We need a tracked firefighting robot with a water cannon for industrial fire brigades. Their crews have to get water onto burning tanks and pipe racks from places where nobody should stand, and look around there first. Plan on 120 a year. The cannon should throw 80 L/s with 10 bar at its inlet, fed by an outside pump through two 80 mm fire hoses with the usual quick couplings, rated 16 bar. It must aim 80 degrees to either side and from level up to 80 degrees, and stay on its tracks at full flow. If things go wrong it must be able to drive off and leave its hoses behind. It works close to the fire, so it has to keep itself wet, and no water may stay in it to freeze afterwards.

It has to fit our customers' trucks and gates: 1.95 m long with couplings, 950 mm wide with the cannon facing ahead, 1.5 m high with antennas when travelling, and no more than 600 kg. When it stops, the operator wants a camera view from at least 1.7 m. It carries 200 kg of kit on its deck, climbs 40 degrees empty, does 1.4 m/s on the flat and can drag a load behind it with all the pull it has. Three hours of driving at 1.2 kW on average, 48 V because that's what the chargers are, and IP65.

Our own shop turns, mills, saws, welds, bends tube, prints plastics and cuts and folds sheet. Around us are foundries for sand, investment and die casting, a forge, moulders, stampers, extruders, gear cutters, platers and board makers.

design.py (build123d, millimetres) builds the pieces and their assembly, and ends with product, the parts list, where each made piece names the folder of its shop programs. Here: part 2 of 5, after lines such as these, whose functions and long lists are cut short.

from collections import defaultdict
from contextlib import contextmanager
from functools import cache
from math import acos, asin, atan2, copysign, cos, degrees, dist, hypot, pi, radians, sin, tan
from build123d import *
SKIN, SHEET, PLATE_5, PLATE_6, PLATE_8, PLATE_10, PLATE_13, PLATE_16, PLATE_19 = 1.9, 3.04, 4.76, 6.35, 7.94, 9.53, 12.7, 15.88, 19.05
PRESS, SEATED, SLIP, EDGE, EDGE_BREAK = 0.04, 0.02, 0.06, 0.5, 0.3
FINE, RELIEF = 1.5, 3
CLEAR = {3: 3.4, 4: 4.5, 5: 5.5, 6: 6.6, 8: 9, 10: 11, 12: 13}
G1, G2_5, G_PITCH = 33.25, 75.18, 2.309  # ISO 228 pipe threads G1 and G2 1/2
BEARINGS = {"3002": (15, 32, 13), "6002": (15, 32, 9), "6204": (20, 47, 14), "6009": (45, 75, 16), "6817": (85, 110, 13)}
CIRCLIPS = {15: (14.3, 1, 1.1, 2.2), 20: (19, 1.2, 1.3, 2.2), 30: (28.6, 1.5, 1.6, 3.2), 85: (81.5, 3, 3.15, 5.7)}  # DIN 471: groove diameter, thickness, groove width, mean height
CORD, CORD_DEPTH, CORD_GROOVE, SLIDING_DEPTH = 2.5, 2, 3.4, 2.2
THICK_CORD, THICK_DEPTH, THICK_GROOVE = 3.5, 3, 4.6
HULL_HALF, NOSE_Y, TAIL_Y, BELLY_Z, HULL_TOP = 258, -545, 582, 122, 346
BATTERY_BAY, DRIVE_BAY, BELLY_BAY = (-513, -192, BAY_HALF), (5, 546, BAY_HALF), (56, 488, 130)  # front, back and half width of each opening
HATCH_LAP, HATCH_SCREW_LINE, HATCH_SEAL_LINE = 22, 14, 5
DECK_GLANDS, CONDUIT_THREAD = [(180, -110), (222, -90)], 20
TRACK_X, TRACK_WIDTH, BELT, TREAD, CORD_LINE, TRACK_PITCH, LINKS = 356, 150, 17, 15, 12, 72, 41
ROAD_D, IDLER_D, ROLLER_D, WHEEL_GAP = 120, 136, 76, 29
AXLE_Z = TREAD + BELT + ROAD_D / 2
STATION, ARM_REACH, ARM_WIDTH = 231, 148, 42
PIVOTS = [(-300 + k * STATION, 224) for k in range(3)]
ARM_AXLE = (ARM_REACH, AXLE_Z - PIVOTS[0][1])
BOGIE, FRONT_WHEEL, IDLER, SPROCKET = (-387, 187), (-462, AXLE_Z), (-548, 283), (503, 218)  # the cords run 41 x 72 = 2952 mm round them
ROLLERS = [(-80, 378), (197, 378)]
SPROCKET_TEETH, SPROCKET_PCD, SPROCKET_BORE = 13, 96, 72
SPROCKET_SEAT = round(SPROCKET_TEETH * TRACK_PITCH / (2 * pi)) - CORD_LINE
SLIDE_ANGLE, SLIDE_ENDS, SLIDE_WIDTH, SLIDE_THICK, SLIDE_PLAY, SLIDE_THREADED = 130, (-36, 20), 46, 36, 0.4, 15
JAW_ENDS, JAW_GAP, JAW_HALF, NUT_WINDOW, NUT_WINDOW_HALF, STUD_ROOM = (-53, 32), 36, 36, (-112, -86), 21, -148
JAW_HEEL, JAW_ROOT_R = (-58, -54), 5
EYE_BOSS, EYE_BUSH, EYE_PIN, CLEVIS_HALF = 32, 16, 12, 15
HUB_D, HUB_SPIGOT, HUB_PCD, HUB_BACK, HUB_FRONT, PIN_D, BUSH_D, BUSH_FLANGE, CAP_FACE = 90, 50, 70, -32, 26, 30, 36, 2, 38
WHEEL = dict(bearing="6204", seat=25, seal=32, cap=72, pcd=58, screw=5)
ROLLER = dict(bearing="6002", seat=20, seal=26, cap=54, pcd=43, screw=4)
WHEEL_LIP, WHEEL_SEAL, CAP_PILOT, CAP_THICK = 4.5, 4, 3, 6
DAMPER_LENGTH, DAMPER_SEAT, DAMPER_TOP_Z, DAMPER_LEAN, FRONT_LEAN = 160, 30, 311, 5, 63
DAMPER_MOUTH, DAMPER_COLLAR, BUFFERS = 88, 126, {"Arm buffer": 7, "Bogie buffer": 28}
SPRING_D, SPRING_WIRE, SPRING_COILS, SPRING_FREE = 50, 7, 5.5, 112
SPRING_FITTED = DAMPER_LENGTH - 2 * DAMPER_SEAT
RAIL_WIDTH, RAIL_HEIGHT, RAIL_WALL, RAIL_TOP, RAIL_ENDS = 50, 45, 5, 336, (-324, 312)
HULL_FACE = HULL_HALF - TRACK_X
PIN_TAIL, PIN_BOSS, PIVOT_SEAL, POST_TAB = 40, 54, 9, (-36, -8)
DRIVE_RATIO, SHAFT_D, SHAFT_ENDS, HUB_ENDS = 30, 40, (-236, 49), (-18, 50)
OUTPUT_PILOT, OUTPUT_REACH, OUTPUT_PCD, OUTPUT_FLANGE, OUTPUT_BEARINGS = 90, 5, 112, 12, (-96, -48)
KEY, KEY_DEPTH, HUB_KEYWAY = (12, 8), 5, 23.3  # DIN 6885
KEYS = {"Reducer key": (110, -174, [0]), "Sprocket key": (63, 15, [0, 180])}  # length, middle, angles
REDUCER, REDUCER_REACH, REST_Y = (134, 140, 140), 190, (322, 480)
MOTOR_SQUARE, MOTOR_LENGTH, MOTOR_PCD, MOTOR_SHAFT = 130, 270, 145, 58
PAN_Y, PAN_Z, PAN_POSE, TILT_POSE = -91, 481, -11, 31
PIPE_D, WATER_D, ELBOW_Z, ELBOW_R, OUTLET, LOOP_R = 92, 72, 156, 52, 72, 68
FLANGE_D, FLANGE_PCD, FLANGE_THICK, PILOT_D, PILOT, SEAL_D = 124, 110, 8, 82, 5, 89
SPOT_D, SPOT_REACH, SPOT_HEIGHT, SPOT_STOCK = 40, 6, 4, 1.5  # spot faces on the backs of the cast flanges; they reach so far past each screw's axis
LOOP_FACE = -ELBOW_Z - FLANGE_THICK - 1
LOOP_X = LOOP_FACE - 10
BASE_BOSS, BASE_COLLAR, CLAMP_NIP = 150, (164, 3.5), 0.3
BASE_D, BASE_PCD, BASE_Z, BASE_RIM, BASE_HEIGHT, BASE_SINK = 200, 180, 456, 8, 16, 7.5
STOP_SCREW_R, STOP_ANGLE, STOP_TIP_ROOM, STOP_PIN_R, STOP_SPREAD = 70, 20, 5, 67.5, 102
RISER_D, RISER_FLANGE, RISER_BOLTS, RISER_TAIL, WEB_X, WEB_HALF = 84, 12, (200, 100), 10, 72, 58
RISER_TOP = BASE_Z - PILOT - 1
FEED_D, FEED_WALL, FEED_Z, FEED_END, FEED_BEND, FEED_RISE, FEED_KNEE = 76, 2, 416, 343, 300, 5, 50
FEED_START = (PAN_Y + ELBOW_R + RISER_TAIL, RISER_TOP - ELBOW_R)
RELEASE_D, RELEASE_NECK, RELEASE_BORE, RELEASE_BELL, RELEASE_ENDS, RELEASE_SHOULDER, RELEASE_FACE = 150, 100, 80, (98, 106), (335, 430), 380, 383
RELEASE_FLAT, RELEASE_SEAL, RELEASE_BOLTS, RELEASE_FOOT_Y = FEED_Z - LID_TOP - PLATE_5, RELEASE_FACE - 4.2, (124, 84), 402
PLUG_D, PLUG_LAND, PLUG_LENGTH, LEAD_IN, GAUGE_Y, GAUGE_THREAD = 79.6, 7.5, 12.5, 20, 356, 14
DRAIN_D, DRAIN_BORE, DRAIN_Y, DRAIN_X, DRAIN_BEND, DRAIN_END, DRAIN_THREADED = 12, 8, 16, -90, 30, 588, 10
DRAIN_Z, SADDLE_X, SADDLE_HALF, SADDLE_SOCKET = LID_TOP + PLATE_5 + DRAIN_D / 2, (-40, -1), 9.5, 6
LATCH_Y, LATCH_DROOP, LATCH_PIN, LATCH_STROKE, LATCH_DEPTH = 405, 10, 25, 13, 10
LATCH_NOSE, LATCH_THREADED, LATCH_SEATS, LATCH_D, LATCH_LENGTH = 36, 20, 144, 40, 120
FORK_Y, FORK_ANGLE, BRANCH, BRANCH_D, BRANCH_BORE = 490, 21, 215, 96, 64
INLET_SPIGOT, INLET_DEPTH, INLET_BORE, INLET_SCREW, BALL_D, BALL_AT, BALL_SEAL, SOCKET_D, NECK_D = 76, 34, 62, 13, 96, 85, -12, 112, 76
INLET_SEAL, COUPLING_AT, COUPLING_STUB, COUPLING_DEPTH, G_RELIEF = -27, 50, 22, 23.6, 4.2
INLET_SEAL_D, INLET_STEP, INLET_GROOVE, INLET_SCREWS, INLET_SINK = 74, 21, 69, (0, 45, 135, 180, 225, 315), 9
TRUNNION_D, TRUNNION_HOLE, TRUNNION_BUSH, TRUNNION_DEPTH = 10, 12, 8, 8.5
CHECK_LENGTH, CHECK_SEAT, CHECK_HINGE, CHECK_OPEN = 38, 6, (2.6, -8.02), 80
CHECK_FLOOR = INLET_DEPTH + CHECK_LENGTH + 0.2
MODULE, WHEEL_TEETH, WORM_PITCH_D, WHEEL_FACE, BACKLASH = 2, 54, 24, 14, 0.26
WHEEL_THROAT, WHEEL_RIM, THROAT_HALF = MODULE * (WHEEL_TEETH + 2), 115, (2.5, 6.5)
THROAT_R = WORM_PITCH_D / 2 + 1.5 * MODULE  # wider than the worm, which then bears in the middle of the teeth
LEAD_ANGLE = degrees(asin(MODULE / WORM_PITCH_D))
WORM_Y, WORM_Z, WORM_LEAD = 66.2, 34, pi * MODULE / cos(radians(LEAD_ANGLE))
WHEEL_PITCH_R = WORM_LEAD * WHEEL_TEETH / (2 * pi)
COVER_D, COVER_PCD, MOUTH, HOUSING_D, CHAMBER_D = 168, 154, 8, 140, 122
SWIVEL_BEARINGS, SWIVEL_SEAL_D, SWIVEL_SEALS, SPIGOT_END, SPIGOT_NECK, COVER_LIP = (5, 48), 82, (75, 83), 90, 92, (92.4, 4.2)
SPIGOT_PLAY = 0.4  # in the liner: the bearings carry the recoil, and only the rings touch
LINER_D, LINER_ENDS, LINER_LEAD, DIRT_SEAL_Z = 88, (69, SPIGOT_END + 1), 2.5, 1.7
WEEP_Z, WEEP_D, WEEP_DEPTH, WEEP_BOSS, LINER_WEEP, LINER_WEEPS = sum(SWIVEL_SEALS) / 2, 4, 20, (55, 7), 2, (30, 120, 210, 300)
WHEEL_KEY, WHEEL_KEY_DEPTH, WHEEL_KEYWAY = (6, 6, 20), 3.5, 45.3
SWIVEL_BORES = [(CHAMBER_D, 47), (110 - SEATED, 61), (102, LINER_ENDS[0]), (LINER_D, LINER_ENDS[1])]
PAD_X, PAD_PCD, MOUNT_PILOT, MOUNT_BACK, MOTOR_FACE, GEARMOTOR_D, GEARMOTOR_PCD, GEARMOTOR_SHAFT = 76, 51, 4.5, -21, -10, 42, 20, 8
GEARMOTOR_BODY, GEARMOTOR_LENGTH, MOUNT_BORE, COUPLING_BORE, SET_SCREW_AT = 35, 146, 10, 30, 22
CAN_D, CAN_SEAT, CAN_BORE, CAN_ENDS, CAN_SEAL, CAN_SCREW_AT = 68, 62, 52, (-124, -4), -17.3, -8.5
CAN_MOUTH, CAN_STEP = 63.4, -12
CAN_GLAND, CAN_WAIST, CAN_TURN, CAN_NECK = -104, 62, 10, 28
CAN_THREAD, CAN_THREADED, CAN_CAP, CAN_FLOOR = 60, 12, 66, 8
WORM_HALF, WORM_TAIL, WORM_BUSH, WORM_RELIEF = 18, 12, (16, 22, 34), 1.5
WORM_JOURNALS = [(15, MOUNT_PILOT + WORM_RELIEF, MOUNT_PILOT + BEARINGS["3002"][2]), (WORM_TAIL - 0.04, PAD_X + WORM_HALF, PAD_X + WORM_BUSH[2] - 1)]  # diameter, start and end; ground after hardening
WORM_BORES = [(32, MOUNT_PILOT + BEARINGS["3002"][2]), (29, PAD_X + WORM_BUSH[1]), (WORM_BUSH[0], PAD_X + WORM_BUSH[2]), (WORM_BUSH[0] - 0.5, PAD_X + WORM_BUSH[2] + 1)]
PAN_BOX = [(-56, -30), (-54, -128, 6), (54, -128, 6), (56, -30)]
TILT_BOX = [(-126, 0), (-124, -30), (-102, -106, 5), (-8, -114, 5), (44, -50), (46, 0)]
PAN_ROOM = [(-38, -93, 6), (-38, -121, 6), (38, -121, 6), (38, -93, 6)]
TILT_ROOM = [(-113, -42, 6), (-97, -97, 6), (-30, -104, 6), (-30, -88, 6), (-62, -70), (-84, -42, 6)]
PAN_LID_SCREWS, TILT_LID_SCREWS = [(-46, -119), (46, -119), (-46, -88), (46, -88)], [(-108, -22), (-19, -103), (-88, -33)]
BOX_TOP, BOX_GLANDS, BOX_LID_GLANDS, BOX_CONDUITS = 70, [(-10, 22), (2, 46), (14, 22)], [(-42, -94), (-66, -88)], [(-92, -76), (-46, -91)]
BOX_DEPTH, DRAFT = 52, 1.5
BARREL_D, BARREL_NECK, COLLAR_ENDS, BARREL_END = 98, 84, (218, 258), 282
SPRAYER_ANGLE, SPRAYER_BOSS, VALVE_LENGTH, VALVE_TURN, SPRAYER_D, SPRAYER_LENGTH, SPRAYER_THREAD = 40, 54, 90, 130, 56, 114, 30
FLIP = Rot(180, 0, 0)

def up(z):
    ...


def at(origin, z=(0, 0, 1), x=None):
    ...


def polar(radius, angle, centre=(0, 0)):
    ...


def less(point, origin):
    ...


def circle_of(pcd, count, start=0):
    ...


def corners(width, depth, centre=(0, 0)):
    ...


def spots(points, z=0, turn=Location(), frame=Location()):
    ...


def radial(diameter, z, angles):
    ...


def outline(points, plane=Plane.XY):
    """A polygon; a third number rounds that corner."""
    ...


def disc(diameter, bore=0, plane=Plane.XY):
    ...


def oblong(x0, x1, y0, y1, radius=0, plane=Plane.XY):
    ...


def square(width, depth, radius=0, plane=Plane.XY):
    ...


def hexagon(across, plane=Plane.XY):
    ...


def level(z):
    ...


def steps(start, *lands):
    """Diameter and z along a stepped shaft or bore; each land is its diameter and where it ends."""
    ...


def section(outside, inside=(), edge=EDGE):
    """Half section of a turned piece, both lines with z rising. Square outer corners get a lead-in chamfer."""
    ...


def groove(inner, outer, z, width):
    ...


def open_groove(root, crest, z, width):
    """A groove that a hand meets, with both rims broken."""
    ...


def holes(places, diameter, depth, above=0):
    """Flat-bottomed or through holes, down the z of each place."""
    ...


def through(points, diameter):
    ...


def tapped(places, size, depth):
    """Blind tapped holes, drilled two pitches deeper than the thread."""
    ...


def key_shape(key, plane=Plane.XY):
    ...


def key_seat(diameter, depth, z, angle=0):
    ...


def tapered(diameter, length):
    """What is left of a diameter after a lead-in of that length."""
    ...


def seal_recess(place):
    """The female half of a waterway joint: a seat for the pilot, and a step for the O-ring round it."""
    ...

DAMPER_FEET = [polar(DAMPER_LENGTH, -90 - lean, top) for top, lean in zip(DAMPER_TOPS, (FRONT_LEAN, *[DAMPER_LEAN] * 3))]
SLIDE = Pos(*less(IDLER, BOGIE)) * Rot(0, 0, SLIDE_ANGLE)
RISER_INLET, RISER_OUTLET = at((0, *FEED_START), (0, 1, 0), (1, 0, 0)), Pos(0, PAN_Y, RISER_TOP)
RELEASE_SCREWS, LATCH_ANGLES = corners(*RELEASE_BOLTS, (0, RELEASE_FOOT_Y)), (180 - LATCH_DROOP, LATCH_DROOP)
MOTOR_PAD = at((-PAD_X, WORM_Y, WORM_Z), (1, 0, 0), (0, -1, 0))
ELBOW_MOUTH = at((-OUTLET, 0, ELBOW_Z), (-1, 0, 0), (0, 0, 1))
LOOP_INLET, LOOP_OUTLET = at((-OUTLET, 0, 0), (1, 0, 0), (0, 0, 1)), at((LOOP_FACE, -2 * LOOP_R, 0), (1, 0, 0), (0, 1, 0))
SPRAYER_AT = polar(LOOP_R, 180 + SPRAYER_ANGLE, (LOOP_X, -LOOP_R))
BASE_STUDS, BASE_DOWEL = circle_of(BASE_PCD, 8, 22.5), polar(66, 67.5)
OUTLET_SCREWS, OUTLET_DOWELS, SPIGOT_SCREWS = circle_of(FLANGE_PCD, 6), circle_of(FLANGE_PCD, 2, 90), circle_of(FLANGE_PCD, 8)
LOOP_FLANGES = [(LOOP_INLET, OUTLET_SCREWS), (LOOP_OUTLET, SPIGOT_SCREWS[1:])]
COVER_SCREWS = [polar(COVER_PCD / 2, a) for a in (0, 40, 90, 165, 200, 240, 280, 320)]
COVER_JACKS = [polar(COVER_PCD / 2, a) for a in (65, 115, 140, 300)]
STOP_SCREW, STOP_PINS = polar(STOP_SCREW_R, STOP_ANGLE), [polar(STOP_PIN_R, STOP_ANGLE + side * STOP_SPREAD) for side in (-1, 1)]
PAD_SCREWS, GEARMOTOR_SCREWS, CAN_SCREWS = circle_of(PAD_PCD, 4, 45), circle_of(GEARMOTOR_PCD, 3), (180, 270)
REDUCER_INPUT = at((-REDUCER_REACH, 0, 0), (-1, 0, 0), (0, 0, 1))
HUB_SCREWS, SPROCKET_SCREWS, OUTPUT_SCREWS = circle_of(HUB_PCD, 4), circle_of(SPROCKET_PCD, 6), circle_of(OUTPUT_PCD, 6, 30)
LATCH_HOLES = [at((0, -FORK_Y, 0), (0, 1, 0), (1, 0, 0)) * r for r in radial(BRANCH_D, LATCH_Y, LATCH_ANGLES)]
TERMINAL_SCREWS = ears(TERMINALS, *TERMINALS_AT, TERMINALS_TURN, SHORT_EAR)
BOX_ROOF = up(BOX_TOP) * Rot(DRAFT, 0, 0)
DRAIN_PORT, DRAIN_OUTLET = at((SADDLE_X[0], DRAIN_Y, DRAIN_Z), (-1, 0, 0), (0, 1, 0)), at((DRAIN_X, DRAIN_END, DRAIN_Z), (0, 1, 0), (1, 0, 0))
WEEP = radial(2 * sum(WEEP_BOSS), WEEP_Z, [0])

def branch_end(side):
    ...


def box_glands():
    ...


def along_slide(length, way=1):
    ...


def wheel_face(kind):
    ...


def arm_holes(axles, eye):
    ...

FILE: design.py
def make_swing_arm():
    eye = less(DAMPER_FEET[1], PIVOTS[0])
    with BuildPart() as p:
        with BuildSketch():
            Circle(HUB_D / 2)
            SlotCenterPoint(Vector(ARM_AXLE) / 2, ARM_AXLE, ARM_WIDTH)
            with Locations(ARM_AXLE):
                Circle(24)
            with Locations(eye):
                Circle(EYE_BOSS / 2)
        extrude(amount=PLATE_19 / 2, both=True)
        arm_holes([ARM_AXLE], eye)
    return p.part


def make_bogie_plate():
    # Track tension and every blow on the idler bear on the upper jaw, which is 35 deep at its root: it yields at 34 kN from ahead, or 26 kN with the slide right out.
    eye, wheel = less(DAMPER_FEET[0], BOGIE), less(FRONT_WHEEL, BOGIE)
    jaws = [(*tuple((SLIDE * Pos(x, y)).position)[:2], r) for x, y, r in ((*JAW_HEEL, 10), (JAW_ENDS[1], -JAW_HALF, 6), (JAW_ENDS[1], JAW_HALF, 6), (-122, JAW_HALF, 40))]
    web = outline([(-30, 18), polar(12, 27, eye), polar(12, 100, eye), *jaws, polar(22, 195, wheel), polar(22, 0, wheel), (-52, -44, 20), (0, -36)])
    with BuildPart() as p:
        with BuildSketch():
            add(web)
            Circle(HUB_D / 2)
            with Locations(wheel):
                Circle(24)
            with Locations(eye):
                Circle(EYE_BOSS / 2)
        extrude(amount=PLATE_19 / 2, both=True)
        arm_holes([wheel], eye)
        extrude(oblong(JAW_ENDS[0], JAW_ENDS[1] + 10, -JAW_GAP / 2, JAW_GAP / 2, JAW_ROOT_R, Plane(SLIDE)), PLATE_19, both=True, mode=Mode.SUBTRACT)
        extrude(oblong(*NUT_WINDOW, -NUT_WINDOW_HALF, NUT_WINDOW_HALF, 3, Plane(SLIDE)), PLATE_19, both=True, mode=Mode.SUBTRACT)
        holes([along_slide(JAW_ENDS[0])], CLEAR[12], JAW_ENDS[0] - STUD_ROOM)
    return p.part


def make_idler_slide():
    with BuildPart() as p:
        extrude(oblong(*SLIDE_ENDS, -SLIDE_WIDTH / 2, SLIDE_WIDTH / 2), SLIDE_THICK / 2, both=True)
        with Locations(*[(0, side * (JAW_GAP - SLIDE_PLAY / 2)) for side in (-1, 1)]):
            Box(100, JAW_GAP, PLATE_19 + SLIDE_PLAY, mode=Mode.SUBTRACT)
        through([(0, 0)], WHEEL["seat"])
        holes([up(-PLATE_19 / 2)], WHEEL["seat"] + 6, SLIDE_THICK)
        tapped([at((SLIDE_ENDS[0], 0, 0), (-1, 0, 0))], 12, SLIDE_THREADED)
    return p.part


def make_pivot_seal():  # stretched onto the pin, with its lip bent against the hub
    bore, lip = PIN_BOSS - 0.8, PIVOT_SEAL + 0.4
    with BuildPart() as p:
        revolve(section([(bore + 10, 0), (bore + 10, 5.5), (bore + 4, 5.5), (bore + 12, lip - 1), (bore + 12, lip)], [(bore, 0), (bore, 5.5), (bore + 10, lip)], edge=0), Axis.Z)
    return p.part


def make_pivot_hub():
    with BuildPart() as p:
        revolve(section(steps(HUB_BACK, (HUB_D, -PLATE_19 / 2), (HUB_SPIGOT - 0.1, HUB_FRONT)), steps(HUB_BACK, (BUSH_D, HUB_FRONT))), Axis.Z)
        through(HUB_SCREWS, 6)
    return p.part


def make_pivot_cap():
    with BuildPart() as p:
        revolve(section(steps(PLATE_19 / 2, (HUB_D, CAP_FACE)), steps(PLATE_19 / 2, (HUB_SPIGOT, CAP_FACE - 4), (0, CAP_FACE)), edge=1), Axis.Z)
        open_groove(HUB_D - 3, HUB_D, CAP_FACE - 10, 2)
        with Locations(up(CAP_FACE)), PolarLocations(HUB_PCD / 2, 4):
            CounterBoreHole(CLEAR[6] / 2, 5.5, 5)
    return p.part


def axle(kind):
    bore, outside, width = BEARINGS[kind["bearing"]]
    shoulder, seat = WHEEL_GAP + WHEEL_LIP, kind["seat"]
    clip = shoulder + 2 * width + 0.1
    with BuildPart() as p:
        revolve(section(steps(-clip - 4, (bore, -shoulder), (seat, -shoulder + 6), (seat + 5, -PLATE_19 / 2), (seat + PRESS, PLATE_19 / 2))
                        + steps(PLATE_19 / 2 + 2, (seat - 0.1, shoulder), (bore, clip + 4))), Axis.Z)
        for z in (clip, -clip - CIRCLIPS[bore][2]):
            groove(CIRCLIPS[bore][0], bore + 1, z, CIRCLIPS[bore][2])
    return p.part


def make_wheel_axle():
    return axle(WHEEL)


def make_roller_axle():
    return axle(ROLLER)


def wheel(diameter, kind):
    face, dish = wheel_face(kind), diameter - 16
    tyre = [(diameter - 6, 0), (diameter, 3), (diameter, face + 1), (diameter - 6, face + 4)]
    inside = steps(0, (kind["seal"], WHEEL_LIP), (BEARINGS[kind["bearing"]][1] - SEATED, face)) + [(dish - 4, face), (dish + 2, face + 4)]
    with BuildPart() as p:
        revolve(section(tyre, inside), Axis.Z)
        tapped(spots(circle_of(kind["pcd"], 4), face), kind["screw"], 9)
    return p.part


def make_road_wheel():
    return wheel(ROAD_D, WHEEL)


def make_idler_wheel():
    return wheel(IDLER_D, WHEEL)


def make_top_roller():
    return wheel(ROLLER_D, ROLLER)


def hub_cap(kind):
    seat = BEARINGS[kind["bearing"]][1]
    with BuildPart() as p:
        revolve(section(steps(0.2 - CAP_PILOT, (seat - 0.1, 0), (kind["cap"], CAP_THICK)), steps(0.2 - CAP_PILOT, (seat - 6, 3), (0, CAP_THICK))), Axis.Z)
        through(circle_of(kind["pcd"], 4), CLEAR[kind["screw"]])
    return p.part


def make_wheel_cap():
    return hub_cap(WHEEL)


def make_roller_cap():
    return hub_cap(ROLLER)


def make_coil_spring():
    with BuildPart() as p:
        extrude(disc(SPRING_D, SPRING_D - 2 * SPRING_WIRE), SPRING_FITTED)
    return p.part


def make_damper_body():
    with BuildPart() as p:
        revolve(section(steps(8, (18, DAMPER_SEAT - 4), (SPRING_D, DAMPER_SEAT), (34, DAMPER_SEAT + 5), (28, DAMPER_MOUTH)), steps(8, (0, 28), (12.1, DAMPER_MOUTH))), Axis.Z)
        extrude(disc(24, plane=Plane.YZ), RAIL_WIDTH / 2 - RAIL_WALL - 0.3, both=True)
        holes([at((25, 0, 0), (1, 0, 0))], 15.1, 50)
    return p.part


def make_damper_sleeve():
    return make_ring(10.2, 15, RAIL_WIDTH - 2 * RAIL_WALL)


def make_damper_rod():
    seat, fork = DAMPER_LENGTH - DAMPER_SEAT, PLATE_19 / 2 + 0.4
    with BuildPart() as p:
        revolve(section(steps(66, (12, DAMPER_COLLAR), (34, seat), (SPRING_D, seat + 4))), Axis.Z)
        extrude(outline([(-EYE_PIN, seat + 4), (EYE_PIN, seat + 4), (EYE_PIN, DAMPER_LENGTH + EYE_PIN, 11), (-EYE_PIN, DAMPER_LENGTH + EYE_PIN, 11)], Plane.YZ), CLEVIS_HALF, both=True)
        extrude(square(2 * fork, 30, plane=level(seat + 9)), 40, mode=Mode.SUBTRACT)
        holes([at((25, 0, DAMPER_LENGTH), (1, 0, 0))], EYE_PIN + 0.05, 50)
    return p.part


@cache
def track_path(out):
    """The arcs of the loop that lies so far outside the wheels: centre, radius, first and last angle."""
    wheels = [(SPROCKET, SPROCKET_SEAT), (ROLLERS[1], ROLLER_D / 2), (ROLLERS[0], ROLLER_D / 2), (IDLER, IDLER_D / 2), (FRONT_WHEEL, ROAD_D / 2), ((PIVOTS[2][0] + ARM_REACH, AXLE_Z), ROAD_D / 2)]
    leaves = [degrees(atan2(b[1] - a[1], b[0] - a[0]) - acos((r - s) / dist(a, b))) % 360 for (a, r), (b, s) in zip(wheels, wheels[1:] + wheels)]
    return [(centre, radius + out, first, last) for (centre, radius), first, last in zip(wheels, [leaves[-1] - 360] + leaves, leaves)]


def track_link(link):
    """The place of a link on the belt's inner face, counted from the back of the sprocket: z outward, x along the belt."""
    arcs = track_path(CORD_LINE)
    runs = [(radians(last - first) * r, dist(polar(r, last, c), polar(s, last, d))) for (c, r, first, last), (d, s, _, _) in zip(arcs, arcs[1:] + arcs)]
    left = (link * TRACK_PITCH - radians(arcs[0][2]) * arcs[0][1]) % sum(map(sum, runs))
    for (centre, radius, first, last), (bend, straight) in zip(arcs, runs):
        if left <= bend + straight:
            angle = first + degrees(min(left, bend) / radius)
            return at((*polar(radius - CORD_LINE, angle, centre), 0), (*polar(1, angle), 0), (*polar(1, angle + 90), 0)) * Pos(max(left - bend, 0), 0)
        left -= bend + straight


def tread_lug():
    edge = TRACK_WIDTH / 2 - 0.5
    with BuildPart() as p:
        loft([outline([(-10, -6), (16, -6), (20, edge), (-22, edge)], level(BELT - 4)), outline([(-1, 2), (9, 2), (6, edge - 5), (-9, edge - 5)], level(BELT + TREAD))], ruled=True)
    return p.part


def track_core():
    with BuildPart() as p:
        for side in (-1, 1):
            loft([square(28, 16, plane=Plane(Pos(0, side * 19, 3))), square(12, 8, plane=Plane(Pos(0, side * 18, -24)))], ruled=True)
        extrude(outline([(-12, 2), (-8, -7), (8, -7), (12, 2)], Plane.XZ), 16, both=True)
    return p.part


def make_track():
    lug, core = tread_lug(), track_core()
    with BuildPart() as p:
        with BuildSketch():
            for out, mode in ((BELT, Mode.ADD), (0, Mode.SUBTRACT)):
                arcs = track_path(out)
                with BuildLine():
                    for (centre, radius, first, last), (following, its_radius, _, _) in zip(arcs, arcs[1:] + arcs):
                        ThreePointArc(*[polar(radius, a, centre) for a in (first, (first + last) / 2, last)])
                        Line(polar(radius, last, centre), polar(its_radius, last, following))
                make_face(mode=mode)
        extrude(amount=TRACK_WIDTH / 2, both=True)
        with Locations(*[track_link(k + 0.25) for k in range(LINKS)], *[track_link(k + 0.75) * Rot(0, 0, 180) for k in range(LINKS)]):
            add(lug)
        with Locations(*[track_link(k + 0.5) for k in range(LINKS)]):
            add(core)
        with Locations(*[track_link(k) for k in range(LINKS)]):
            Box(34, 20, 22, mode=Mode.SUBTRACT)
    return p.part


# ---------------------------------------------------------------- track drive

def make_sprocket():
    tooth = [(-6.6, -8.5, 4), (10, -3.2, 3), (10, 3.2, 3), (-6.6, 8.5, 4)]  # height over the belt's seat, angle, corner radius
    with BuildPart() as p:
        extrude(outline([(*polar(SPROCKET_SEAT + h, a + 360 * k / SPROCKET_TEETH), r) for k in range(SPROCKET_TEETH) for h, a, r in tooth]), PLATE_16 / 2, both=True)
        with BuildSketch():
            for k in range(5):
                SlotArc(Edge.make_circle(94, start_angle=72 * k, end_angle=72 * k + 36), 16)
        extrude(amount=PLATE_16, both=True, mode=Mode.SUBTRACT)
        through([(0, 0)], SPROCKET_BORE + 0.4)
        through(SPROCKET_SCREWS, CLEAR[8])
    return p.part


def make_sprocket_hub():
    with BuildPart() as p:
        revolve(section(steps(HUB_ENDS[0], (116, -PLATE_16 / 2), (SPROCKET_BORE, HUB_ENDS[1])), steps(HUB_ENDS[0], (SHAFT_D, HUB_ENDS[1]))), Axis.Z)
        through(SPROCKET_SCREWS, 8)
        extrude(square(2 * HUB_KEYWAY, KEY[0]), HUB_ENDS[1], both=True, mode=Mode.SUBTRACT)
    return p.part


def make_end_plate():
    with BuildPart() as p:
        extrude(disc(54, 17), PLATE_6)
    return p.part


def make_output_shaft():
    bore, outside, width = BEARINGS["6009"]
    with BuildPart() as p:
        revolve(section(steps(SHAFT_ENDS[0], (SHAFT_D - SEATED, OUTPUT_BEARINGS[0] - 2), (bore, OUTPUT_BEARINGS[0] + width), (52, OUTPUT_BEARINGS[1]), (bore, HUB_ENDS[0]), (SHAFT_D + SEATED, SHAFT_ENDS[1]))), Axis.Z)
        tapped([up(SHAFT_ENDS[1])], 16, 28)
        for length, z, angles in KEYS.values():
            for angle in angles:
                extrude(key_shape((*KEY, length), Plane(key_seat(SHAFT_D, KEY_DEPTH, z, angle))), KEY[1], mode=Mode.SUBTRACT)
    return p.part


def make_output_housing():
    back, front, seat = HULL_FACE - PLATE_8 - OUTPUT_REACH, HUB_ENDS[0] - 2, BEARINGS["6009"][1] - SEATED
    with BuildPart() as p:
        revolve(section(steps(back, (OUTPUT_PILOT, HULL_FACE), (130, HULL_FACE + OUTPUT_FLANGE), (90, front)), steps(back, (seat, OUTPUT_BEARINGS[1] + BEARINGS["6009"][2]), (58, front - 8), (62, front))), Axis.Z)
        groove(seat - 1, 78, OUTPUT_BEARINGS[0] - 2.85, 2.65)  # DIN 472
        through(OUTPUT_SCREWS, CLEAR[8])
    return p.part


def make_reducer_case():  # bevel stage, planetary stage and motor adapter
    width, length, height = REDUCER
    x, y = length / 2, height / 2
    with BuildPart() as p:
        extrude(outline([(-x, -y), (x, -y, 45), (x, y, 45), (-x, y)]), width / 2, both=True)
        extrude(disc(124, plane=Plane(REDUCER_INPUT)), x - REDUCER_REACH)
        extrude(square(MOTOR_SQUARE, height, 8, Plane(REDUCER_INPUT)), -40)
        through([(0, 0)], 60.2)
        for z in (-32.1, 19.9):
            groove(0, 96.4, z, 12.2)
        holes([REDUCER_INPUT], 36.2, REDUCER_REACH)
        holes([REDUCER_INPUT * up(-70)], 60.4, 20)
        holes([REDUCER_INPUT], 110, 4)
        for face in (up(width / 2), FLIP * up(width / 2)):
            holes([face], OUTPUT_PILOT + SLIP, OUTPUT_REACH + 1)
            holes(spots(OUTPUT_SCREWS, frame=face), 8, 18)
        holes(spots(circle_of(MOTOR_PCD, 4, 45), frame=REDUCER_INPUT), 8, 18)
    return p.part


def make_reducer_output():
    with BuildPart() as p:
        extrude(disc(60, SHAFT_D), REDUCER[0] / 2 - 1, both=True)
        for z in (-32, 20):
            extrude(disc(96, 58, level(z)), 12)
        extrude(oblong(0, HUB_KEYWAY, -KEY[0] / 2, KEY[0] / 2), REDUCER[0], both=True, mode=Mode.SUBTRACT)
    return p.part


def make_reducer_input():
    with BuildPart() as p:
        revolve(section(steps(30.1 - REDUCER_REACH, (36, -89.9), (60, -70.1), (36, -5)), steps(30.1 - REDUCER_REACH, (0, -MOTOR_SHAFT - 2), (22, -5))), Axis.Z)
        extrude(oblong(0, 13.8, -3, 3), -MOTOR_SHAFT, mode=Mode.SUBTRACT)
    return p.part


def make_drive_motor():
    with BuildPart() as p:
        extrude(square(MOTOR_SQUARE, MOTOR_SQUARE, 8), 12)
        extrude(disc(MOTOR_SQUARE - 2), MOTOR_LENGTH - 50)
        extrude(disc(104), MOTOR_LENGTH)
        extrude(disc(110 - SLIP), -3.5)
        extrude(oblong(-24, 24, 50, 82, 4, level(160)), 50)
        holes([up(200)], 22.2, 210)
        groove(0, 51, 30, 120)
        holes(spots(circle_of(MOTOR_PCD, 4, 45), 12), CLEAR[8], 12)
    return p.part


def make_drive_rotor():
    with BuildPart() as p:
        revolve(section(steps(-MOTOR_SHAFT, (22, 30.1), (50, 149.9), (22, 199.8))), Axis.Z)
        extrude(oblong(0, 13.5, -3, 3, plane=level(3 - MOTOR_SHAFT)), 40)
    return p.part


# ---------------------------------------------------------------- pipework

def make_riser_foot():
    with BuildPart() as p:
        extrude(square(RISER_BOLTS[0] + 36, RISER_BOLTS[1] + 36, 12), PLATE_10)
        through(corners(*RISER_BOLTS), CLEAR[10])
    return p.part


def riser_bend(diameter):
    with BuildPart() as p:
        revolve(disc(diameter, plane=Plane(RISER_OUTLET)), Axis((0, PAN_Y + ELBOW_R, RISER_TOP), (1, 0, 0)), 90)
        extrude(disc(diameter, plane=Plane(RISER_INLET)), -RISER_TAIL)
    return p.part


def make_riser():  # a cast elbow, since no weld elbow is low enough to lie between tub and deck
    with BuildPart() as p:
        add(riser_bend(RISER_D))
        add(riser_bend(WATER_D), mode=Mode.SUBTRACT)
    return p.part


def make_riser_web():
    with BuildPart() as p:
        extrude(oblong(-WEB_HALF, WEB_HALF, HULL_TOP + PLATE_10, BASE_Z - RISER_FLANGE), PLATE_10 / 2, both=True)
    return p.part


def make_riser_flange():
    with BuildPart() as p:
        revolve(section(steps(-RISER_FLANGE, (BASE_D, 0)), [(RISER_D + 13, -RISER_FLANGE), (RISER_D + 1, -PILOT - 1)] + steps(-PILOT - 1, (PILOT_D, -CORD_DEPTH), (SEAL_D, 0))), Axis.Z)
        through(BASE_STUDS, 8)
        through([BASE_DOWEL], 6)
    return p.part


def feed_path():
    climb = (FEED_Z - FEED_START[1]) / tan(radians(FEED_RISE))
    with BuildLine(Plane.YZ) as path:
        FilletPolyline(FEED_START, (FEED_KNEE, FEED_START[1]), (FEED_KNEE + climb, FEED_Z), (FEED_END, FEED_Z), radius=FEED_BEND)
    return path.line


def make_feed_pipe():
    with BuildPart() as p:
        sweep(disc(FEED_D, FEED_D - 2 * FEED_WALL, Plane(RISER_INLET)), feed_path())
        holes([DRAIN_PORT], DRAIN_BORE, -SADDLE_X[0])
    return p.part


def saddle_blank():
    with BuildPart() as p:
        with BuildSketch(Plane.XZ.offset(-DRAIN_Y)):
            add(oblong(*SADDLE_X, DRAIN_Z - SADDLE_HALF, DRAIN_Z + SADDLE_HALF))
            with Locations((0, FEED_START[1])):
                Circle(FEED_D / 2, mode=Mode.SUBTRACT)
        extrude(amount=PLATE_19 / 2, both=True)
    return p.part


def make_drain_saddle():  # its bore meets the very bottom of the feed pipe, the lowest point of the waterway
    with BuildPart() as p:
        add(saddle_blank())
        holes([DRAIN_PORT], DRAIN_BORE, -SADDLE_X[0])
        holes([DRAIN_PORT], DRAIN_D + 0.2, SADDLE_SOCKET)
    return p.part


def drain_path():
    with BuildLine(level(DRAIN_Z)) as path:
        FilletPolyline((SADDLE_X[0] + SADDLE_SOCKET, DRAIN_Y), (DRAIN_X, DRAIN_Y), (DRAIN_X, DRAIN_END), radius=DRAIN_BEND)
    return path.line


def make_drain_pipe():
    with BuildPart() as p:
        sweep(disc(DRAIN_D, DRAIN_BORE, Plane(DRAIN_PORT * up(-SADDLE_SOCKET))), drain_path())
    return p.part


def make_drain_valve():
    with BuildPart() as p:
        extrude(hexagon(17), -DRAIN_THREADED)
        revolve(section(steps(0, (16, 22))), Axis.Z)
        holes([HERE], DRAIN_D, DRAIN_THREADED)
        through([(0, 0)], DRAIN_BORE)
    return p.part


def make_socket_foot():  # it carries the drain pipe too
    with BuildPart() as p:
        extrude(square(2 * (DRAIN_BORE - DRAIN_X), RELEASE_BOLTS[1] + 24, 8), PLATE_5)
        through(corners(*RELEASE_BOLTS), CLEAR[8])
    return p.part


def make_cradle():  # the Y piece slides in and out on it, level and at the socket's height
    with BuildPart() as p:
        extrude(oblong(-55, 55, FORK_Y - 20, DRIVE_BAY[1] + HATCH_LAP - 2, 6), PLATE_10)
    return p.part


def release_blank():
    back, mouth = RELEASE_ENDS
    bore = steps(back, (FEED_D + 0.3, FEED_END), (70, RELEASE_FACE - PLUG_LENGTH - 1), (RELEASE_BORE, RELEASE_FACE)) + list(zip(RELEASE_BELL, (RELEASE_FACE, mouth)))
    with BuildPart() as p:
        revolve(section(steps(back, (RELEASE_NECK, RELEASE_SHOULDER), (RELEASE_D, mouth)), bore), Axis.Z)
        groove(RELEASE_BORE - 1, PLUG_D + 2 * THICK_DEPTH, RELEASE_SEAL - THICK_GROOVE / 2, THICK_GROOVE)
    return p.part

def make_release_socket():  # its flared bell and short seal bore let the plug go when the hoses pull askew
    with BuildPart() as p:
        add(release_blank())
        extrude(square(RELEASE_D + 2, 2 * RELEASE_FLAT), RELEASE_ENDS[1], mode=Mode.INTERSECT)
        holes(radial(LATCH_SEATS, LATCH_Y, LATCH_ANGLES), LATCH_NOSE, 30)
        holes(radial(LATCH_SEATS, LATCH_Y, LATCH_ANGLES), LATCH_D + 1, 0, above=4)
        holes(radial(RELEASE_NECK, GAUGE_Y, [LATCH_DROOP]), GAUGE_THREAD, 18)
    return p.part


def fork_shape(stem, hub, branch, stem_length, branch_length):
    """A stem that parts into two branches."""
    with BuildPart() as p:
        Sphere(hub / 2)
        extrude(disc(stem, plane=Plane.XZ), stem_length)
        for side in (-1, 1):
            extrude(disc(branch, plane=Plane(branch_end(side) * up(8 - BRANCH) * Rot(0, 0, 90 * side))), branch_length - 8)
    return p.part


def y_outside(stem_length):
    """The lug on top meets the cradle if the piece is offered upside down."""
    with BuildPart() as p:
        add(fork_shape(BRANCH_D, BRANCH_D + 4, BRANCH_D, stem_length, BRANCH))
        revolve(outline([(0, 42), (9, 42), (8, 62, 3), (0, 62)], Plane.XZ), Axis.Z)
    return p.part


def make_y_piece():
    shoulder = FORK_Y - RELEASE_FACE
    with BuildPart() as plug:  # its land is too short to wedge in the bore at any slant
        revolve(section(steps(0, (PLUG_D, PLUG_LAND)) + [(tapered(PLUG_D, PLUG_LENGTH - PLUG_LAND), PLUG_LENGTH)], edge=0), Axis.Z)
    with BuildPart() as cone:
        revolve(section([(tapered(LATCH_PIN, LATCH_DEPTH), -LATCH_DEPTH), (LATCH_PIN, 0), (LATCH_PIN, 1)], edge=0), Axis.Z)
    with BuildPart() as seat:  # stepped, so that the O-ring goes past the screws' holes without touching them
        revolve(section(steps(-CHECK_FLOOR, (INLET_SEAL_D, -INLET_STEP - 1)) + steps(-INLET_STEP, (INLET_SPIGOT, 0)), edge=0), Axis.Z)
    with BuildPart() as p:
        add(y_outside(shoulder))
        chamfer([end.edge() for end in p.faces().filter_by(GeomType.PLANE).sort_by(SortBy.AREA)[-3:]], EDGE)
        add(at((0, -shoulder, 0), (0, -1, 0)) * plug.part)
        add(fork_shape(BRANCH_BORE + 2, BRANCH_BORE + 6, BRANCH_BORE, shoulder + PLUG_LENGTH, BRANCH), mode=Mode.SUBTRACT)
        with Locations(*LATCH_HOLES):
            add(cone.part, mode=Mode.SUBTRACT)
        for side in (-1, 1):
            add(branch_end(side) * seat.part, mode=Mode.SUBTRACT)
            with Locations(*[branch_end(side) * r for r in radial(BRANCH_D, -INLET_SCREW, INLET_SCREWS)]):
                CounterSinkHole(4, INLET_SINK / 2, 14, counter_sink_angle=90)
    return p.part


def flap_hinge():
    return at((0, *CHECK_HINGE), (-1, 0, 0))


def make_check_valve():  # it shuts the branch that has no hose, or a burst one
    with BuildPart() as p:
        revolve(section(steps(-CHECK_LENGTH, (INLET_SEAL_D - 0.1, 0)), steps(-CHECK_LENGTH, (68, -CHECK_SEAT), (INLET_BORE, 0))), Axis.Z)
        extrude(square(66, 8), -CHECK_SEAT)
        for turn in (0, 180):
            extrude(disc(4.1, plane=Plane(Rot(0, 0, turn) * flap_hinge())), 35.7, both=True, mode=Mode.SUBTRACT)
    return p.part


def make_check_flap():
    with BuildPart() as p:
        extrude(disc(66, plane=level(CHECK_HINGE[1])), 2)
        split(bisect_by=Plane.XZ.offset(-CHECK_HINGE[0]), keep=Keep.BOTTOM)
        extrude(disc(4, plane=Plane(flap_hinge())), 35.5, both=True)
    return p.part


def make_inlet_socket():
    behind, ahead, mouth = BALL_AT + BALL_SEAL - THICK_GROOVE / 2, BALL_AT + BALL_SEAL + THICK_GROOVE / 2, BALL_AT + 12
    seat = [(84, 58), (92.2, behind), (94.4, ahead), (BALL_D + 0.4, BALL_AT - 4), (BALL_D + 0.4, mouth)]  # it follows the ball on both sides of the seal's groove
    with BuildPart() as p:
        revolve(section(steps(-INLET_DEPTH, (INLET_SEAL_D - 0.15, 0.5 - INLET_STEP), (INLET_SPIGOT - 0.1, 0), (BRANCH_D + 2, 38)) + [(SOCKET_D, 54), (SOCKET_D, mouth - 3), (SOCKET_D - 6, mouth)], steps(-INLET_DEPTH, (INLET_BORE, 40)) + seat), Axis.Z)
        groove(90, 99, behind, THICK_GROOVE)
        groove(INLET_SEAL_D - 2 * CORD_DEPTH, INLET_SPIGOT + 1, INLET_SEAL - CORD_GROOVE / 2, CORD_GROOVE)
        groove(INLET_GROOVE, INLET_SPIGOT + 1, -INLET_SCREW - 4.2, 8.4)
        holes(radial(SOCKET_D, BALL_AT, (0, 180)), 12, 12)
    return p.part


def make_inlet_ball():
    with BuildPart() as p:
        Sphere(BALL_D / 2)
        split(bisect_by=level(-35), keep=Keep.TOP)
        revolve(section(steps(0, (NECK_D, COUPLING_AT), (G2_5, COUPLING_AT + COUPLING_STUB))), Axis.Z)
        groove(G2_5 - 3.4, NECK_D + 1, COUPLING_AT, G_RELIEF)
        through([(0, 0)], INLET_BORE)
        chamfer(p.edges().filter_by(GeomType.CIRCLE).group_by(SortBy.RADIUS)[0], EDGE)
        holes(radial(BALL_D, 0, (90, 270)), TRUNNION_HOLE, TRUNNION_DEPTH + 1)
    return p.part


def make_hose_coupling():  # male half of an 80 mm fire hose quick coupling
    with BuildPart() as p:
        revolve(section([(84, 0), (102, 10), (102, 34), (92, 44), (92, 58), (96, 60), (96, 104), (90, 108), *steps(108, (90, 118), (76, 136), (88, 146), (84, 175))], steps(0, (G2_5, COUPLING_DEPTH), (INLET_BORE, 175)), edge=1), Axis.Z)
        with Locations(*radial(100, 22, (0, 90, 180, 270))):
            Cylinder(8, 12)
    return p.part


def make_trunnion_screw():
    with BuildPart() as p:
        revolve(section(steps(-16, (TRUNNION_D - 0.04, -7.5), (12, 0), (18, 10))), Axis.Z)
        extrude(hexagon(10, level(10)), -6, mode=Mode.SUBTRACT)
    return p.part


def make_latch_actuator():
    with BuildPart() as p:
        revolve(section(steps(-LATCH_THREADED, (LATCH_NOSE, 0), (LATCH_D, LATCH_LENGTH)), steps(-LATCH_THREADED, (LATCH_PIN + 0.1, 50), (0, LATCH_LENGTH))), Axis.Z)
        groove(0, LATCH_PIN + 6.2, 26, 4 + LATCH_STROKE)
    return p.part


def make_latch_pin():  # its cone finds the hole from 3.5 mm or 4 deg off, and draws the plug home
    shoulder = (BRANCH_D - LATCH_SEATS) / 2 + 0.5
    with BuildPart() as p:
        revolve(section([(tapered(LATCH_PIN, LATCH_DEPTH), shoulder - LATCH_DEPTH)] + steps(shoulder, (LATCH_PIN, 26), (LATCH_PIN + 6, 30))), Axis.Z)
    return p.part


# ---------------------------------------------------------------- monitor

def make_base_flange():
    with BuildPart() as p:
        revolve(section(steps(-PILOT, (PILOT_D - 0.1, 0), BASE_COLLAR, (BASE_BOSS, BASE_HEIGHT)), steps(-PILOT, (WATER_D, BASE_HEIGHT - PILOT - 1), (PILOT_D, BASE_HEIGHT - CORD_DEPTH), (SEAL_D, BASE_HEIGHT))), Axis.Z)
        through(SPIGOT_SCREWS, CLEAR[6])
        holes(spots(SPIGOT_SCREWS, turn=FLIP), 11, BASE_SINK)
        holes(spots([BASE_DOWEL], turn=FLIP), 6.2, 8)
        through(STOP_PINS, 8)
    return p.part


def make_clamp_ring():  # it stands clear of the riser flange, so that its nuts squeeze the collar
    with BuildPart() as p:
        revolve(section(steps(CLAMP_NIP, (BASE_D, BASE_RIM)), steps(CLAMP_NIP, (BASE_COLLAR[0] + 1, BASE_COLLAR[1]), (BASE_BOSS + 1, BASE_RIM))), Axis.Z)
        through(BASE_STUDS, CLEAR[8])
    return p.part


def make_swivel_spigot():
    bore, outside, width = BEARINGS["6817"]
    clip = SWIVEL_BEARINGS[1] + width
    with BuildPart() as p:
        revolve(section(steps(-1 - FLANGE_THICK - PILOT, (PILOT_D - 0.1, -1 - FLANGE_THICK), (FLANGE_D, -1), (SPIGOT_NECK, SWIVEL_BEARINGS[0]), (bore, clip + 7), (SWIVEL_SEAL_D - SPIGOT_PLAY, SPIGOT_END)),
                        steps(-1 - FLANGE_THICK - PILOT, (70, SPIGOT_END))), Axis.Z)
        groove(CIRCLIPS[bore][0], bore + 1, clip, CIRCLIPS[bore][2])
        for z in SWIVEL_SEALS:
            groove(SWIVEL_SEAL_D - 2 * SLIDING_DEPTH, bore, z - CORD_GROOVE / 2, CORD_GROOVE)
        groove(COVER_LIP[0] - 2 * SLIDING_DEPTH, COVER_LIP[0], DIRT_SEAL_Z - CORD_GROOVE / 2, CORD_GROOVE)
        through(SPIGOT_SCREWS, 6)
        extrude(key_shape(WHEEL_KEY, Plane(key_seat(bore, WHEEL_KEY_DEPTH, WORM_Z))), WHEEL_KEY[1], mode=Mode.SUBTRACT)
    return p.part


def make_swivel_liner():  # the seals' track. What passes the first ring leaves by the weep holes, and the second keeps it from bearings and gears
    (low, high), relief = LINER_ENDS, tapered(SWIVEL_SEAL_D, -1.2)
    outside = steps(low, (LINER_D + 2 * PRESS, WEEP_Z - WEEP_D / 2), (LINER_D - 2, WEEP_Z + WEEP_D / 2), (LINER_D + 2 * PRESS, high))
    inside = [(tapered(SWIVEL_SEAL_D, -LINER_LEAD), low), *steps(low + LINER_LEAD, (SWIVEL_SEAL_D, WEEP_Z - 2.3)), *steps(WEEP_Z - 1.1, (relief, WEEP_Z + 1.1)), *steps(WEEP_Z + 2.3, (SWIVEL_SEAL_D, high))]
    with BuildPart() as p:
        revolve(section(outside, inside), Axis.Z)
        holes(radial(LINER_D, WEEP_Z, LINER_WEEPS), LINER_WEEP, 4)
    return p.part


def make_swivel_cover():
    bore, outside, width = BEARINGS["6817"]
    end = SWIVEL_BEARINGS[0] + width
    with BuildPart() as p:
        revolve(section(steps(0, (COVER_D, MOUTH), (CHAMBER_D - SLIP, end - 2)), steps(0, COVER_LIP, (outside - 7, SWIVEL_BEARINGS[0]), (outside - SEATED, end - 2))), Axis.Z)
        through(COVER_SCREWS, CLEAR[5])
        through(COVER_JACKS, 5)
        through([STOP_SCREW], 8)
    return p.part


def throat_rise(z):
    """How far the teeth follow the worm outward, so far from the middle of the wheel."""
    return THROAT_R - (THROAT_R ** 2 - z ** 2) ** 0.5


def wheel_flank(r, z, side):
    """A point of the involute on one side of a gap between the worm wheel's teeth, at the height z of its throat."""
    involute = lambda radius: tan(a := acos(WHEEL_PITCH_R * cos(radians(20)) / radius)) - a
    half = ((pi * MODULE / 2 + BACKLASH) / 2 - throat_rise(z) * tan(radians(20))) / WHEEL_PITCH_R + involute(r) - involute(WHEEL_PITCH_R)
    return *polar(r, degrees(z * tan(radians(LEAD_ANGLE)) / WHEEL_PITCH_R + side * half)), z


def wheel_gap(z):
    radii = [WHEEL_PITCH_R + throat_rise(z) + h * MODULE for h in (-1.25, 0, 1.25)]
    left, right = ([wheel_flank(r, z, side) for r in radii] for side in (-1, 1))
    return Face(Wire([Edge.make_three_point_arc(*left), Edge.make_line(left[2], right[2]), Edge.make_three_point_arc(*right[::-1]), Edge.make_line(right[0], left[0])]))


def worm_wheel_blank():
    low, high = SWIVEL_BEARINGS[0] + BEARINGS["6817"][2] - WORM_Z, SWIVEL_BEARINGS[1] - WORM_Z
    bore, rim = BEARINGS["6817"][0] + SLIP, [*zip((WHEEL_THROAT, WHEEL_RIM), THROAT_HALF), (WHEEL_RIM, WHEEL_FACE / 2), (93, WHEEL_FACE / 2)]
    with BuildPart() as p:
        revolve(section([(93, low), *[(d, -z) for d, z in rim[::-1]], *rim, (93, high)], steps(low, (bore, high)), edge=0), Axis.Z)
        chamfer([e for e in p.edges().filter_by(GeomType.CIRCLE) if e.radius < 43], EDGE)
    return p.part


def make_worm_wheel():
    # Throated teeth of tin bronze on a hardened and polished worm, in grease, sliding at 0.1 m/s. Their mean flank pressure (DIN 3996)
    # is 320 MPa at the rated torque and 380 at the peak, and the bronze bears 425.
    with BuildPart() as gap:
        loft([wheel_gap(k * (WHEEL_FACE + 1) / 6) for k in range(-3, 4)])
    with BuildPart() as p:
        add(worm_wheel_blank())
        with PolarLocations(0, WHEEL_TEETH, 180 / WHEEL_TEETH):
            add(gap.part, mode=Mode.SUBTRACT)
        extrude(oblong(0, WHEEL_KEYWAY, -WHEEL_KEY[0] / 2, WHEEL_KEY[0] / 2), 20, both=True, mode=Mode.SUBTRACT)
    return p.part


def motor_end():
    """What couples a worm or lead screw to its gearmotor: bore and set screw."""
    holes([up(-1) * FLIP], GEARMOTOR_SHAFT, COUPLING_BORE)
    holes(radial(20, SET_SCREW_AT, [0]), 5, 8)


def worm_blank(grinding_stock=0):  # both ends of the thread are chamfered to the root
    outside, neck, start, end = WORM_PITCH_D + 2 * MODULE, 18.5, PAD_X - WORM_HALF, PAD_X + WORM_HALF
    (seat, seat_start, shoulder), (tail, _, tip) = WORM_JOURNALS
    with BuildPart() as p:
        revolve(section(steps(-1, (seat, seat_start)) + steps(seat_start + 1, (seat + grinding_stock, shoulder), (neck, start)) + [(outside, start + 4), (outside, end - 4), (neck, end)] + steps(end, (tail + grinding_stock, tip))), Axis.Z)
        groove(13.6, 16, MOUNT_PILOT, WORM_RELIEF)
        motor_end()
    return p.part


def make_worm():
    pitch, flank = WORM_PITCH_D / 2, tan(radians(20))
    gap = [(pitch + h, way * (WORM_LEAD / 4 + h * flank)) for h, way in ((-1.25 * MODULE, -1), (1.2 * MODULE, -1), (1.2 * MODULE, 1), (-1.25 * MODULE, 1))]
    with BuildPart() as turn:
        sweep(outline(gap, Plane.XZ), Edge.make_helix(WORM_LEAD, WORM_LEAD, pitch), is_frenet=True)
    with BuildPart() as p:
        add(worm_blank())
        for k in range(-4, 4):
            add(up(PAD_X + k * WORM_LEAD) * turn.part, mode=Mode.SUBTRACT, clean=False)
    return p.part


def elbow(diameter, start, end):
    """A pipe that rises from z = start and turns to end at x = -end."""
    with BuildPart() as p:
        extrude(disc(diameter, plane=level(start)), ELBOW_Z - ELBOW_R - start)
        revolve(disc(diameter, plane=level(ELBOW_Z - ELBOW_R)), Axis((-ELBOW_R, 0, ELBOW_Z - ELBOW_R), (0, -1, 0)), 90)
        extrude(disc(diameter, plane=Plane(ELBOW_MOUTH * up(ELBOW_R - OUTLET))), end - ELBOW_R)
    return p.part


def worm_boss(x, radius):
    """Section of the worm's boss, drafted down to the middle of the housing."""
    foot = radius + WORM_Y * tan(radians(DRAFT))
    with BuildSketch(Plane.YZ.offset(x)) as sketch:
        with BuildLine():
            Polyline((WORM_Y, WORM_Z + radius), (0, WORM_Z + foot), (0, WORM_Z - foot), (WORM_Y, WORM_Z - radius))
            ThreePointArc((WORM_Y, WORM_Z - radius), (WORM_Y + radius, WORM_Z), (WORM_Y, WORM_Z + radius))
        make_face()
    return sketch.sketch


def swivel_outside(box):
    """Gear housing, junction box and elbow as one solid; the mould parts at y = 0."""
    with BuildPart() as boss:
        loft([worm_boss(x, radius) for x, radius in ((-PAD_X - 6, 32), (-60, 32), (-42, 19.5), (21, 19.5), (40, 12))], ruled=True)
        split(bisect_by=Plane((-PAD_X - 4.5, 0, 0), z_dir=(*polar(1, -DRAFT), 0)), keep=Keep.TOP)
    with BuildPart() as p:
        extrude(outline(box, level(MOUTH)), BOX_TOP)
        split(bisect_by=Plane(BOX_ROOF), keep=Keep.BOTTOM)
        fillet(p.faces().sort_by(Axis.Z)[-1].edges().filter_by(lambda e: e.center().Y < -1), 4)
        rim, wall = COVER_D / 2, HOUSING_D / 2
        revolve(outline([(0, MOUTH), (rim, MOUTH), (rim, MOUTH + 9, 1.5), (wall, MOUTH + 10, 3), (wall, 71, 14), (52, 81, 6), (50.5, 95, 8), (PIPE_D / 2 - 2, 103.5), (0, 103.5)], Plane.XZ), Axis.Z)
        add(boss.part)
        with Locations(at((WEEP_BOSS[0], 0, WEEP_Z), (0, 1, 0), (-1, 0, -1))):
            Sphere(WEEP_BOSS[1])
        add(elbow(PIPE_D, 92, OUTLET - 2))
        loft([disc(d, plane=Plane(ELBOW_MOUTH * up(z))) for d, z in ((FLANGE_D, 0), (FLANGE_D, -11), (PIPE_D + 6, -13), (PIPE_D - 4, -18))], ruled=True)
        split(bisect_by=level(MOUTH), keep=Keep.TOP)
    return p.part


def swivel_body(box, room, screws):
    bore, outside, width = BEARINGS["6817"]
    pad = MOTOR_PAD * FLIP
    with BuildPart() as p:
        add(swivel_outside(box))
        add(elbow(WATER_D, 0, OUTLET + 1), mode=Mode.SUBTRACT)
        for diameter, depth in SWIVEL_BORES:
            holes([FLIP], diameter, depth)
        holes(WEEP, WEEP_D, WEEP_DEPTH, above=1)
        for diameter, depth in WORM_BORES:
            holes([pad], diameter, depth)
        holes([pad], CAN_D + 1, 0, above=6)
        tapped(spots(PAD_SCREWS, frame=pad), 4, 11)
        tapped(spots(COVER_SCREWS, MOUTH, FLIP), 5, 11)
        seal_recess(ELBOW_MOUTH)
        holes(spots(OUTLET_SCREWS, frame=ELBOW_MOUTH), 6, 14)
        extrude(outline(room, level(MOUTH)), BOX_DEPTH, mode=Mode.SUBTRACT)
        tapped(spots(screws, MOUTH, FLIP), 4, 10)
    return p.part


def make_pan_body():
    with BuildPart() as p:
        add(swivel_body(PAN_BOX, PAN_ROOM, PAN_LID_SCREWS))
        holes(spots(OUTLET_DOWELS, frame=ELBOW_MOUTH), 6, 14)
        holes(spots([STOP_SCREW], MOUTH, FLIP), CLEAR[8], STOP_TIP_ROOM)
    return p.part


def make_tilt_body():
    with BuildPart() as p:
        add(swivel_body(TILT_BOX, TILT_ROOM, TILT_LID_SCREWS))
        holes(box_glands(), 12, 12, above=1)
        holes(spots(BOX_CONDUITS, frame=BOX_ROOF), CONDUIT_THREAD, 12, above=1)
    return p.part


def box_lid(box, screws, glands=()):
    with BuildPart() as p:
        extrude(outline(box), -PLATE_5)
        through([(0, 0)], COVER_D + 2)
        with Locations(*spots(screws, -PLATE_5, FLIP)):
            CounterSinkHole(CLEAR[4] / 2, 4.5, counter_sink_angle=90)
        if glands:
            through(glands, 12)
            through(TERMINAL_SCREWS, 3)
    return p.part


def make_pan_box_lid():
    return box_lid(PAN_BOX, PAN_LID_SCREWS)


def make_tilt_box_lid():
    return box_lid(TILT_BOX, TILT_LID_SCREWS, BOX_LID_GLANDS)


def loop(diameter, past=0):
    """The pipe of the return bend, run on past both of its faces."""
    with BuildPart() as p:
        extrude(disc(diameter, plane=Plane.YZ.offset(LOOP_X)), -OUTLET - LOOP_X + past)
        revolve(disc(diameter, plane=Plane.YZ.offset(LOOP_X)), Axis((LOOP_X, -LOOP_R, 0), (0, 0, 1)), 180)
        extrude(disc(diameter, plane=Plane((LOOP_X, -2 * LOOP_R, 0), (0, -1, 0), (1, 0, 0))), LOOP_FACE - LOOP_X + past)
    return p.part


def cast_flange(height):
    """Thickness of the return bend's flanges so far from the parting: their backs have one degree of draft."""
    return FLANGE_THICK + SPOT_STOCK + (FLANGE_D / 2 - height) * tan(radians(1))


def spot_centres(screws, reach=SPOT_REACH):
    return [polar((FLANGE_PCD + SPOT_D) / 2 - reach, degrees(atan2(y, x))) for x, y in screws]


def return_bend_outside():
    with BuildPart() as flange:
        extrude(outline([(-70, 0), (70, 0), *[(x, -cast_flange(abs(x))) for x in (70, 0, -70)]], Plane.XZ), 70, both=True)
        extrude(disc(FLANGE_D), -2 * FLANGE_THICK, mode=Mode.INTERSECT)
        revolve(section([(PIPE_D - 3, -FLANGE_THICK - 6), (PIPE_D + 9, 1 - FLANGE_THICK)], edge=0), Axis.Z)
    with BuildPart() as p:
        add(loop(PIPE_D))
        with Locations(LOOP_INLET, LOOP_OUTLET * Rot(0, 0, 90)):
            add(flange.part)
        with Locations((*SPRAYER_AT, SPRAYER_BOSS)):
            Cone(24, 22, 24, align=(Align.CENTER, Align.CENTER, Align.MAX))
        fillet(p.edges(Select.NEW), 3)
    return p.part


def make_return_bend():
    with BuildPart() as p:
        add(return_bend_outside())
        extrude(disc(PILOT_D - 0.1, plane=Plane(LOOP_INLET)), PILOT)
        add(loop(WATER_D, PILOT), mode=Mode.SUBTRACT)
        seal_recess(LOOP_OUTLET)
        for face, screws in LOOP_FLANGES:
            holes(spots(screws, frame=face), CLEAR[6], FLANGE_THICK + 1)
            holes(spots(spot_centres(screws), -FLANGE_THICK, frame=face), SPOT_D, SPOT_HEIGHT)
        holes(spots(OUTLET_DOWELS, frame=LOOP_INLET), 6.1, FLANGE_THICK + SPOT_HEIGHT)
        holes(spots([SPRAYER_AT], SPRAYER_BOSS), G1, 30)
    return p.part


def make_motor_mount():
    seat = BEARINGS["6002"][1]
    with BuildPart() as p:
        revolve(section(steps(MOUNT_BACK, (CAN_SEAT - 0.1, CAN_STEP), (CAN_MOUTH - 0.1, CAN_ENDS[1]), (CAN_D, 0), (seat - SLIP, MOUNT_PILOT - 0.1)), steps(MOUNT_BACK, (GEARMOTOR_D + 0.1, MOTOR_FACE), (MOUNT_BORE, -5), (seat - 5, MOUNT_PILOT - 0.1))), Axis.Z)
        groove(CAN_SEAT - 2 * CORD_DEPTH, CAN_SEAT + 1, CAN_SEAL - CORD_GROOVE / 2, CORD_GROOVE)
        tapped(radial(CAN_MOUTH, CAN_SCREW_AT, CAN_SCREWS), 4, 7)
        through(PAD_SCREWS, CLEAR[4])
        through(GEARMOTOR_SCREWS, CLEAR[3])
    return p.part


def make_motor_can():  # it slides on without turning, and leaves the motor's plug in reach until the cap closes it
    # Its screws lie outside the O-ring, in blind holes, and its mouth is wide enough for the ring to pass their holes untouched.
    end, mouth = CAN_ENDS
    with BuildPart() as p:
        revolve(section(steps(end - CAN_THREADED, (CAN_THREAD, end), (CAN_D, mouth)), steps(end - CAN_THREADED, (CAN_BORE, MOUNT_BACK - 5), (CAN_SEAT, CAN_STEP - 2.5)) + steps(CAN_STEP - 0.5, (CAN_MOUTH, mouth))), Axis.Z)
        groove(CAN_THREAD - 3, CAN_THREAD + 1, end - RELIEF, RELIEF)
        open_groove(CAN_WAIST, CAN_D, CAN_GLAND - 16, 50)
        open_groove(CAN_D - 2, CAN_D, mouth - 30, 3)
        holes(radial(CAN_D, CAN_GLAND, [CAN_TURN]), 16, 14)
        holes(radial(CAN_D, CAN_SCREW_AT, CAN_SCREWS), CLEAR[4], 5)
    return p.part


def make_can_cap():
    mouth = CAN_ENDS[0]
    end = mouth - CAN_CAP
    with BuildPart() as p:
        revolve(section(steps(end, (CAN_D - 4, end + 22), (CAN_D, mouth)), steps(end, (0, end + CAN_FLOOR), (CAN_THREAD - FINE, mouth - CAN_THREADED - RELIEF), (CAN_THREAD, mouth - 4), (CAN_THREAD + 0.2, mouth))), Axis.Z)
        for k in range(6):
            open_groove(CAN_D - 4, CAN_D, end + 26 + 6 * k, 3)
    return p.part


def make_can_neck():
    with BuildPart() as p:
        revolve(section(steps(-8, (16, 0), (21, CAN_NECK)), steps(-8, (11, CAN_NECK - 14)) + steps(CAN_NECK - 13, (16 - FINE, CAN_NECK - 10), (16, CAN_NECK))), Axis.Z)
        groove(14.2, 17, -1.6, 1.6)
    return p.part


def make_gearmotor():
    with BuildPart() as p:
        revolve(section(steps(-GEARMOTOR_LENGTH, (GEARMOTOR_BODY, -62), (GEARMOTOR_D, 0)), steps(-GEARMOTOR_LENGTH, (0, -30), (GEARMOTOR_SHAFT + 0.1, 0))), Axis.Z)
        holes(spots(GEARMOTOR_SCREWS), 3, 8)
    return p.part


def make_gearmotor_shaft():
    with BuildPart() as p:
        revolve(section(steps(-29.9, (GEARMOTOR_SHAFT - 0.02, 37))), Axis.Z)
        extrude(oblong(GEARMOTOR_SHAFT / 2 - 1, 5, -5, 5, plane=level(21)), 16, mode=Mode.SUBTRACT)
    return p.part


def make_barrel():
    with BuildPart() as p:
        revolve(section(steps(OUTLET - PILOT, (PILOT_D - 0.1, OUTLET), (FLANGE_D, OUTLET + FLANGE_THICK), (BARREL_D, COLLAR_ENDS[0]), (BARREL_NECK, BARREL_END)),
                        steps(OUTLET - PILOT, (WATER_D - 2, BARREL_END))), Axis.Z)
        for z in (104, 150, 160):
            open_groove(BARREL_D - 4, BARREL_D, z, 3)
        through(OUTLET_SCREWS, CLEAR[6])
    return p.part
